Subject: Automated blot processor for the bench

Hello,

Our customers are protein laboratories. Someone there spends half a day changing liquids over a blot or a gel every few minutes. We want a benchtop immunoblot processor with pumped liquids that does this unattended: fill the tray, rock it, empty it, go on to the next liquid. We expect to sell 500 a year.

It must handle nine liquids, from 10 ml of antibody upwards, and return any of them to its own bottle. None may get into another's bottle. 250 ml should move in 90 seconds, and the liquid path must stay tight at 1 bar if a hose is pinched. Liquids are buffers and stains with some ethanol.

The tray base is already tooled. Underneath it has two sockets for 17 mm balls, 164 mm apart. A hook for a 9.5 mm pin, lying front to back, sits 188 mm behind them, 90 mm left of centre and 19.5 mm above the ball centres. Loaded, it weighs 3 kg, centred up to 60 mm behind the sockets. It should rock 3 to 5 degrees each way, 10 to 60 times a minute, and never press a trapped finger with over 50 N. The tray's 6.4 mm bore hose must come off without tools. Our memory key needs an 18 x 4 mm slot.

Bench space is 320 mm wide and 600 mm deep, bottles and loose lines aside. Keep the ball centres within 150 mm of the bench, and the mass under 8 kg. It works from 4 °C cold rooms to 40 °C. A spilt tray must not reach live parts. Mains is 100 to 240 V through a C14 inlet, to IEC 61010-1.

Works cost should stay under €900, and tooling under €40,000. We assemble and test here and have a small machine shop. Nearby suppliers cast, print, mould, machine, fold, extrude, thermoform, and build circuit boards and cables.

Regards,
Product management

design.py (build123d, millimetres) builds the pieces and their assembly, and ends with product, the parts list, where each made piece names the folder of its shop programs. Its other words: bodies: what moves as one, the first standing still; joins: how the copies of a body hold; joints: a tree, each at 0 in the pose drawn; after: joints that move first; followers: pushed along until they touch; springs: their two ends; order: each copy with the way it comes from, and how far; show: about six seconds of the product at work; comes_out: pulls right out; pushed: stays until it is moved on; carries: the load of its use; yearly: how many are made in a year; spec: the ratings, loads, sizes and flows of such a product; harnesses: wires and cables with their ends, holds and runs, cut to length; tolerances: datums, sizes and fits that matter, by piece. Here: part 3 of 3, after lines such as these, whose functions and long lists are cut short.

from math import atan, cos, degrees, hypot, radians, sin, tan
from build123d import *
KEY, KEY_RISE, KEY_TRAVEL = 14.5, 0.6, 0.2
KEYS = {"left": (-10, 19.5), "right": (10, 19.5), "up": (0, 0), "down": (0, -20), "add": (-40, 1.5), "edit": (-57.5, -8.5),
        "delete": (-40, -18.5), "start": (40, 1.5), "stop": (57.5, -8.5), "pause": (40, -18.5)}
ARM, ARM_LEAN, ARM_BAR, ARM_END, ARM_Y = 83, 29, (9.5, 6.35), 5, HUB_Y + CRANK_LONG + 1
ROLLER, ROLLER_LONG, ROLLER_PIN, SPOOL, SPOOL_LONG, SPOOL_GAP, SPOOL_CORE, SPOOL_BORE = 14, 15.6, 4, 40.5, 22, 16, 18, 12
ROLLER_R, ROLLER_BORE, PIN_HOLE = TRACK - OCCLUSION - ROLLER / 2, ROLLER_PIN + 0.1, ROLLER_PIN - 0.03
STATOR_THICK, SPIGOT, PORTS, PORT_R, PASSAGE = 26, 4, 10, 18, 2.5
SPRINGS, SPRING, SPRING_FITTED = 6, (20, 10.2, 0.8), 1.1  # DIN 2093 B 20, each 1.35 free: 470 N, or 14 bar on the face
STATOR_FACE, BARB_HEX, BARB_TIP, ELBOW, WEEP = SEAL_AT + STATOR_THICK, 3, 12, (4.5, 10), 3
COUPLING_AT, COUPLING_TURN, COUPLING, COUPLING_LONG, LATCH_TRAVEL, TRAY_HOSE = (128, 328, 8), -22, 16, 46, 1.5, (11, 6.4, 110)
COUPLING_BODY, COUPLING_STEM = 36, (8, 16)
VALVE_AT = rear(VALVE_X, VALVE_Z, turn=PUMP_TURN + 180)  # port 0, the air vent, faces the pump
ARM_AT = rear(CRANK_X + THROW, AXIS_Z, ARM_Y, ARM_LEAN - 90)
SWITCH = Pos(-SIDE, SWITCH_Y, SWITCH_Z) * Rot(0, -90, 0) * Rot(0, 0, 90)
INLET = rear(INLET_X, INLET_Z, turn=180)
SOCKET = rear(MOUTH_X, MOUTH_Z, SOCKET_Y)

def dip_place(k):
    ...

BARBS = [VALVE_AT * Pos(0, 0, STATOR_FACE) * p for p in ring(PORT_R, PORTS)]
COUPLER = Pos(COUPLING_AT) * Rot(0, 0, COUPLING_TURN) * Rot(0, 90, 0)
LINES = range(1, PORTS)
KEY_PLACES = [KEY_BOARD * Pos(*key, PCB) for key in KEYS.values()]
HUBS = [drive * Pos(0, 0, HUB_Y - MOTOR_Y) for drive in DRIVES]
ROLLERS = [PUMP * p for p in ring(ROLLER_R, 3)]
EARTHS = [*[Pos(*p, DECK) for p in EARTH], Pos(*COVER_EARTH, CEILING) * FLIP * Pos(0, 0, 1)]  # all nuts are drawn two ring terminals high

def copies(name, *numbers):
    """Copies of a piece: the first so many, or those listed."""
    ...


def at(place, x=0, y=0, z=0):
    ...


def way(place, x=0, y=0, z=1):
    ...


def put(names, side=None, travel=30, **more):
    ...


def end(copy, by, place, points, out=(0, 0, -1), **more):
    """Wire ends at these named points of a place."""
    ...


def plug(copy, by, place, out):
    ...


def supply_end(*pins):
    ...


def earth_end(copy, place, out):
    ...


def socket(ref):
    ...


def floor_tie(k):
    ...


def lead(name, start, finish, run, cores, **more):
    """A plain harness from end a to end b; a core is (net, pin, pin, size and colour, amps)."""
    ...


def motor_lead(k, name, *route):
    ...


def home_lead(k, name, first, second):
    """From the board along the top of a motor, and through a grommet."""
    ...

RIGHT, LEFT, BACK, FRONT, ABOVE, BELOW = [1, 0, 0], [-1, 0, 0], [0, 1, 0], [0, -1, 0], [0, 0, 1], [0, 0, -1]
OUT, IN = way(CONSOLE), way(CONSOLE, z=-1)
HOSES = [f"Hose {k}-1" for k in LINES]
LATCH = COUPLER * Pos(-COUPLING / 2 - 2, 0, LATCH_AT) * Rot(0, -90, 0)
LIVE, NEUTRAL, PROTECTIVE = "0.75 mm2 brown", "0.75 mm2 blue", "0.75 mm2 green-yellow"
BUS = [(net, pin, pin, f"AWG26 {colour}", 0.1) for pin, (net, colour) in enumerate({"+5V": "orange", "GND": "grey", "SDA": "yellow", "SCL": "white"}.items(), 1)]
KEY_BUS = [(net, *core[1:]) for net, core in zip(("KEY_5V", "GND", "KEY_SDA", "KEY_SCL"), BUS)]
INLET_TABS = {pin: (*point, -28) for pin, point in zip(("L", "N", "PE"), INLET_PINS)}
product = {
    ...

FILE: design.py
    "harnesses": [
        lead("Inlet", end("Mains inlet-1", "spade 6.3", INLET, {pin: INLET_TABS[pin] for pin in "LN"}),
             end("Mains switch-1", "spade 4.8", SWITCH, {"L": (7, 5.5, -16), "N": (7, -5.5, -16)}), ["a", 87, [-70, 219, 36], "b"],
             [("L", "L", "L", LIVE, 0.6), ("N", "N", "N", NEUTRAL, 0.6)]),
        lead("Switched mains", end("Mains switch-1", "spade 4.8", SWITCH, {"L": (0, 5.5, -16), "N": (0, -5.5, -16)}), supply_end("L", "N"),
             ["a", 72, "tie", 62, "b"], [("L_ON", "L", "L", LIVE, 0.6), ("N_ON", "N", "N", NEUTRAL, 0.6)], holds={"tie": floor_tie(0)}),
        lead("Earth", end("Mains inlet-1", "spade 6.3", INLET, {"1": INLET_TABS["PE"]}), earth_end("Earth stud-1", EARTHS[0], BACK), ["a", 55, "b"], [("PE", 1, 1, PROTECTIVE, 0)]),
        lead("Supply earth", supply_end("PE"), earth_end("Earth stud-2", EARTHS[1], LEFT), ["a", 55, "b"], [("PE", "PE", 1, PROTECTIVE, 0)]),
        lead("Cover earth", earth_end("Earth stud-2", EARTHS[1], RIGHT), earth_end("Cover stud-1", EARTHS[2], FRONT),  # long enough to stand the cover beside the case
             ["a", 340, [-28, 180, 35], [-40, 205, 62], [-50, 160, 82], [-60, 70, 85], [-45, 55, 102], "b"], [("PE", 1, 1, PROTECTIVE, 0)]),
        lead("24 V", supply_end("0V", "24V"), socket("J1"), ["a", 80, "tie", 80, "b"],
             [("VIN", "24V", 1, "AWG20 red", 2.1), ("GND", "0V", 2, "AWG20 black", 2.1)], holds={"tie": floor_tie(1)}),
        motor_lead(0, "ROCK", 130, [-40, 106, 55]),  # too short to reach the supply's mains terminals
        motor_lead(1, "PUMP", 95), motor_lead(2, "VALVE", 65),
        home_lead(0, "ROCK", 135, 130), home_lead(1, "VALVE", 120, 135),
        lead("Keypad", socket("J8"), {"board": "Key board-1", "ref": "J2"}, ["a", 110, "b"], BUS),
        lead("Program key", socket("J9"), plug("Key socket-1", "JST PH 4", SOCKET * Pos(0, 0, 19), 1), ["a", 70, "b"], KEY_BUS)],
    "spec": {
        "grams": 6400, "volts": 230, "watts": 60, "ip": 20, "bar": 1, "range_c": [4, 40], "meets": ["water", "ethanol"],
        "mates": [["Stator-1", "1/4-28 port"], ["Port fitting-1", "1/4-28 fitting"]],
        "wetted": [*copies("Dip tube", PORTS - 1), *HOSES, *copies("Port fitting", PORTS - 1), "Stator-1", "Valve rotor-1", "Common fitting-1", "Pump tube-1", "Coupling-1", "Coupling insert-1", "Tray hose-1"],
        "flows": [{"of": "water", "bar": 1, "in": at(BARBS[k], z=BARB_HEX if k else -2), "out": at(VALVE_AT, z=STATOR_FACE + BARB_HEX), "bore": 2,
                   "open": {"valve": k * 360 / PORTS}, "shut": {"valve": (k + 1) * 360 / PORTS}} for k in (0, 3)],
        "loads": [{"on": "Cross pin-1", "newtons": 10}, {"joint": "pump", "newton_metres": 0.5}, {"joint": "valve", "newton_metres": 0.7}],
        "acts": [
            {"act": "swing the arm up to the tray", "joint": "arm", "from": 0, "to": -ARM_LEAN, "grip": "Arm-1", "at": at(ARM_AT, ARM - 15, 0, ARM_BAR[1] / 2),
             "hold": "Chassis-1", "by": [["Arm bush-1", "Crank pin-1"]], "curve": [[0, 0.15], [-ARM_LEAN, 0.01]], "source": "worked"},
            {"act": "coupling latch press", "joint": "latch", "from": 0, "to": LATCH_TRAVEL, "grip": "Coupling latch-1", "at": at(LATCH), "hold": "Coupling-1",
             "by": ["Latch spring-1", ["Coupling latch-1", "Coupling-1"]], "curve": [[0, 6.2], [LATCH_TRAVEL, 12]], "source": "worked"},
            {"act": "uncouple the tray hose", "joint": "insert", "from": 0, "to": COUPLING_STEM[1], "grip": "Coupling insert-1", "at": at(COUPLER, z=COUPLING_LONG - 5), "hold": "Coupling-1",
             "by": ["bought seal"], "curve": [[0, 8], [3, 5], [4, 1], [COUPLING_STEM[1], 0.5]], "source": "usual values, estimated"},
            {"act": "program key insert", "mate": "program key", "from": 0, "to": 15, "hold": "Bezel-1", "at": at(SOCKET),
             "by": ["contact springs"], "curve": [[0, 0], [4, 4], [14, 3], [15, 8]], "source": "usual values, estimated"},
            {"act": "switch on", "joint": "power", "from": 0, "to": 20, "grip": "Switch rocker-1", "at": at(SWITCH, 6, 0, 4.4), "hold": "Chassis-1",
             "by": [*copies("Plunger spring", 2), *[[f"Switch plunger-{k}", f"Contact blade-{k}"] for k in (1, 2)]],
             "curve": [[0, 3.7], [7.4, 3], [10, 1.1], [12.6, -0.8], [19.5, -1.5], [20, 3]], "source": "worked"},
            {"act": "key press", "joint": "start key", "from": 0, "to": KEY_TRAVEL, "grip": "Key button-8", "at": at(KEY_PLACES[7], z=2.5), "hold": "Bezel-1",  # through the overlay
             "by": ["bought snap dome"], "curve": [[0, 0.7], [0.12, 2.8], [0.17, 2.3], [KEY_TRAVEL, 3.2]], "source": "worked"}]},
    "order": [
        put("Chassis-1"), put("Inlet hood-1", BACK),
        put(copies("Foot nut", 4), ABOVE), put(copies("Wall nut", 2), FRONT), put(copies("Cover nut", 2), RIGHT), put(copies("Cover nut", 3, 4), LEFT),
        put(copies("Board standoff", 4) + copies("Earth stud", 2), BELOW),  # all are clinched before the coat
        *[step for k in (1, 2, 3, 4) for step in ({"group": f"foot {k}", "steps": [put([f"Foot-{k}", f"Foot stud-{k}"]), put(f"Foot lock nut-{k}", ABOVE)]}, put(f"@foot {k}", BELOW))],
        put("Mains inlet-1", BACK, 65), put(["Mains switch-1", "Switch rocker-1", *copies("Plunger spring", 2), *copies("Switch plunger", 2), *copies("Contact blade", 2)], LEFT),
        put(copies("Arm rest", 2), BACK), put(copies("Rest screw", 2), FRONT),
        {"group": "keypad", "steps": [
            put("Key board-1"), *[put([f"Key switch-{k}", f"Key button-{k}"], OUT) for k in range(1, len(KEYS) + 1)],
            put([*copies("Display spacer", 4), "Display socket-1"], IN), put(copies("Display screw", 4), OUT),
            {"group": "display", "steps": [put("Display-1"), put("Display header-1", OUT)]}, put("@display", IN), put(copies("Display screw", 5, 6, 7, 8), IN)]},
        {"group": "front", "steps": [
            put("Bezel-1"), put(copies("Bezel insert", 4), BACK), put("Key socket-1", BACK, 50), put(copies("Socket screw", 2), BACK, 50),
            put("@keypad", OUT, 60), put(copies("Panel screw", 3), OUT), put(copies("Panel washer", 3), IN, 15), put(copies("Panel nut", 3), IN, 15),
            put("Key spacer-1", OUT, 60), put("Overlay-1", OUT, 60)]},
        put("@front", FRONT), put(copies("Bezel screw", 4), BACK),
        {"group": "spindle", "steps": [put("Valve spindle-1"), put(copies("Rotor peg", 3), BACK), *[put(name, FRONT) for name in copies("Valve spring", SPRINGS)[::-1]]]},
        {"group": "selector", "steps": [  # leak-tested on the bench before it is fitted
            put("Valve housing-1"), put(["Outer ring-3", "Inner ring-3"], BACK, 40), put("@spindle", BACK, 50), put("Valve rotor-1", BACK),
            put("Stator-1", BACK), put(copies("Valve washer", 3), BACK), put(copies("Valve screw", 3), BACK, 40),
            put("Common fitting-1", BACK), put(copies("Port fitting", PORTS - 1), BACK)]},
        put("@selector", BACK), put("Pump mount-1", BACK), put(copies("Wall screw", 6), FRONT), put(copies("Drive disc", 2), FRONT),
        {"group": "drive", "steps": [
            put("Motor bracket-1"), put(copies("Bracket nut", 2), ABOVE, 10), put(copies("Grommet", 2), BACK, 10),
            *[put([f"Home switch-{k}", f"Switch lever-{k}", f"Switch tabs-{k}"], BACK) for k in (1, 2)], put(copies("Switch screw", 4), BACK), put(copies("Switch nut", 4), FRONT),
            *[put([f"Gearbox-{k}", f"Motor-{k}", f"Motor shaft-{k}"], FRONT) for k in (1, 2, 3)], put(copies("Motor screw", 12), BACK),
            put(copies("Drive dog", 2), BACK), put(copies("Set screw", 2, 3), way(HUBS[1], 1, 0, 0), 15),
            put(copies("Standoff", 3), BACK), put(copies("Standoff screw", 1, 3, 5), FRONT)]},
        put("@drive", path=[[0, -8, 0], [0, 0, 120]]), put(copies("Standoff screw", 2, 4, 6), BACK), put(copies("Bracket screw", 2), BELOW),
        put("Crank-1", BACK, 50), put("Set screw-1", LEFT, 15),
        put(copies("Supply spacer", 4), ABOVE, 110), put("Power supply-1", ABOVE, 110), put(copies("Supply screw", 4), BELOW),
        put("Controller-1", ABOVE, 110), put(copies("Board screw", 4), ABOVE), put(copies("Earth nut", 2), ABOVE, 15),
        {"group": "link", "steps": [
            put("Arm-1"), put(["Arm bush-1", "Cross pin-1"], FRONT),
            *[put(f"{name}-{k}", side) for k, side in ((1, FRONT), (2, BACK)) for name in ("Sleeve", "End cap", "Cap screw")]]},
        put("@link", BACK, 40), put("Arm washer-1", BACK), put("Crank pin-1", BACK),
        {"group": "rotor", "steps": [
            put("Spool-1"), put("Pump shaft-1", FRONT, 50), *[put(f"Roller-{k}", way(place, 1, 0, 0)) for k, place in enumerate(ROLLERS, 1)],
            put(copies("Roller pin", 3), BACK), put(["Outer ring-1", "Inner ring-1"], FRONT, 60), put(["Outer ring-2", "Inner ring-2"], BACK)]},
        put(copies("Pump stud", 2), BACK), put(copies("Stud nut", 2), BACK, 130), put("Pump half-1", BACK, 100), put("@rotor", BACK, 130),
        put("Pump tube-1", in_place="threaded"),  # wound in round the rollers while the shaft is turned by its slot
        put("Pump half-2", BACK, 70), put(copies("Thumb nut", 2), BACK, 40),
        put(["Coupling-1", "Coupling insert-1", "Coupling latch-1", "Latch spring-1"], way(COUPLER)), put("Tray hose-1", way(COUPLER)),
        *[put(name, in_place="threaded") for name in HOSES],  # pushed on their barbs and bent by hand
        *[put(f"{name}-{k}", way(dip_place(k)), 45) for name in ("Marker", "Dip tube") for k in LINES],
        put([*copies("Hose tie", 2), "Tube tie-1"], in_place="tied"),
        {"group": "lid", "steps": [  # the earth nut is done up last, over its ring, while the cover stands beside the case
            put("Cover-1"), put("Cover stud-1", BELOW), put(copies("Post stud", 2), ABOVE), put(copies("Cover seal", 2), BELOW), put("Drip rail-1", LEFT), put("Drip rail-2", RIGHT), put("Earth nut-3", BELOW), put(copies("Ball post", 2), ABOVE)]},
        put("@lid", ABOVE, 120), put(copies("Cover screw", 2), LEFT), put(copies("Cover screw", 3, 4), RIGHT),
        put("Joint seal-1", ABOVE, 120)],  # run into the joint as a paste
    "show": [{"move": {"power": 20}, "seconds": 0.3}, {"light": True, "seconds": 0.4}, {"move": {"start key": KEY_TRAVEL}, "seconds": 0.2},
             {"move": {"valve": 3 * 360 / PORTS}, "seconds": 0.8}, {"move": {"pump": 720, **{f"roller {k}": -720 * (1 + 2 * ROLLER_R / ROLLER) for k in (1, 2, 3)}}, "seconds": 1.5, "steady": True},
             {"move": {"crank": 720}, "seconds": 3, "steady": True}],
}
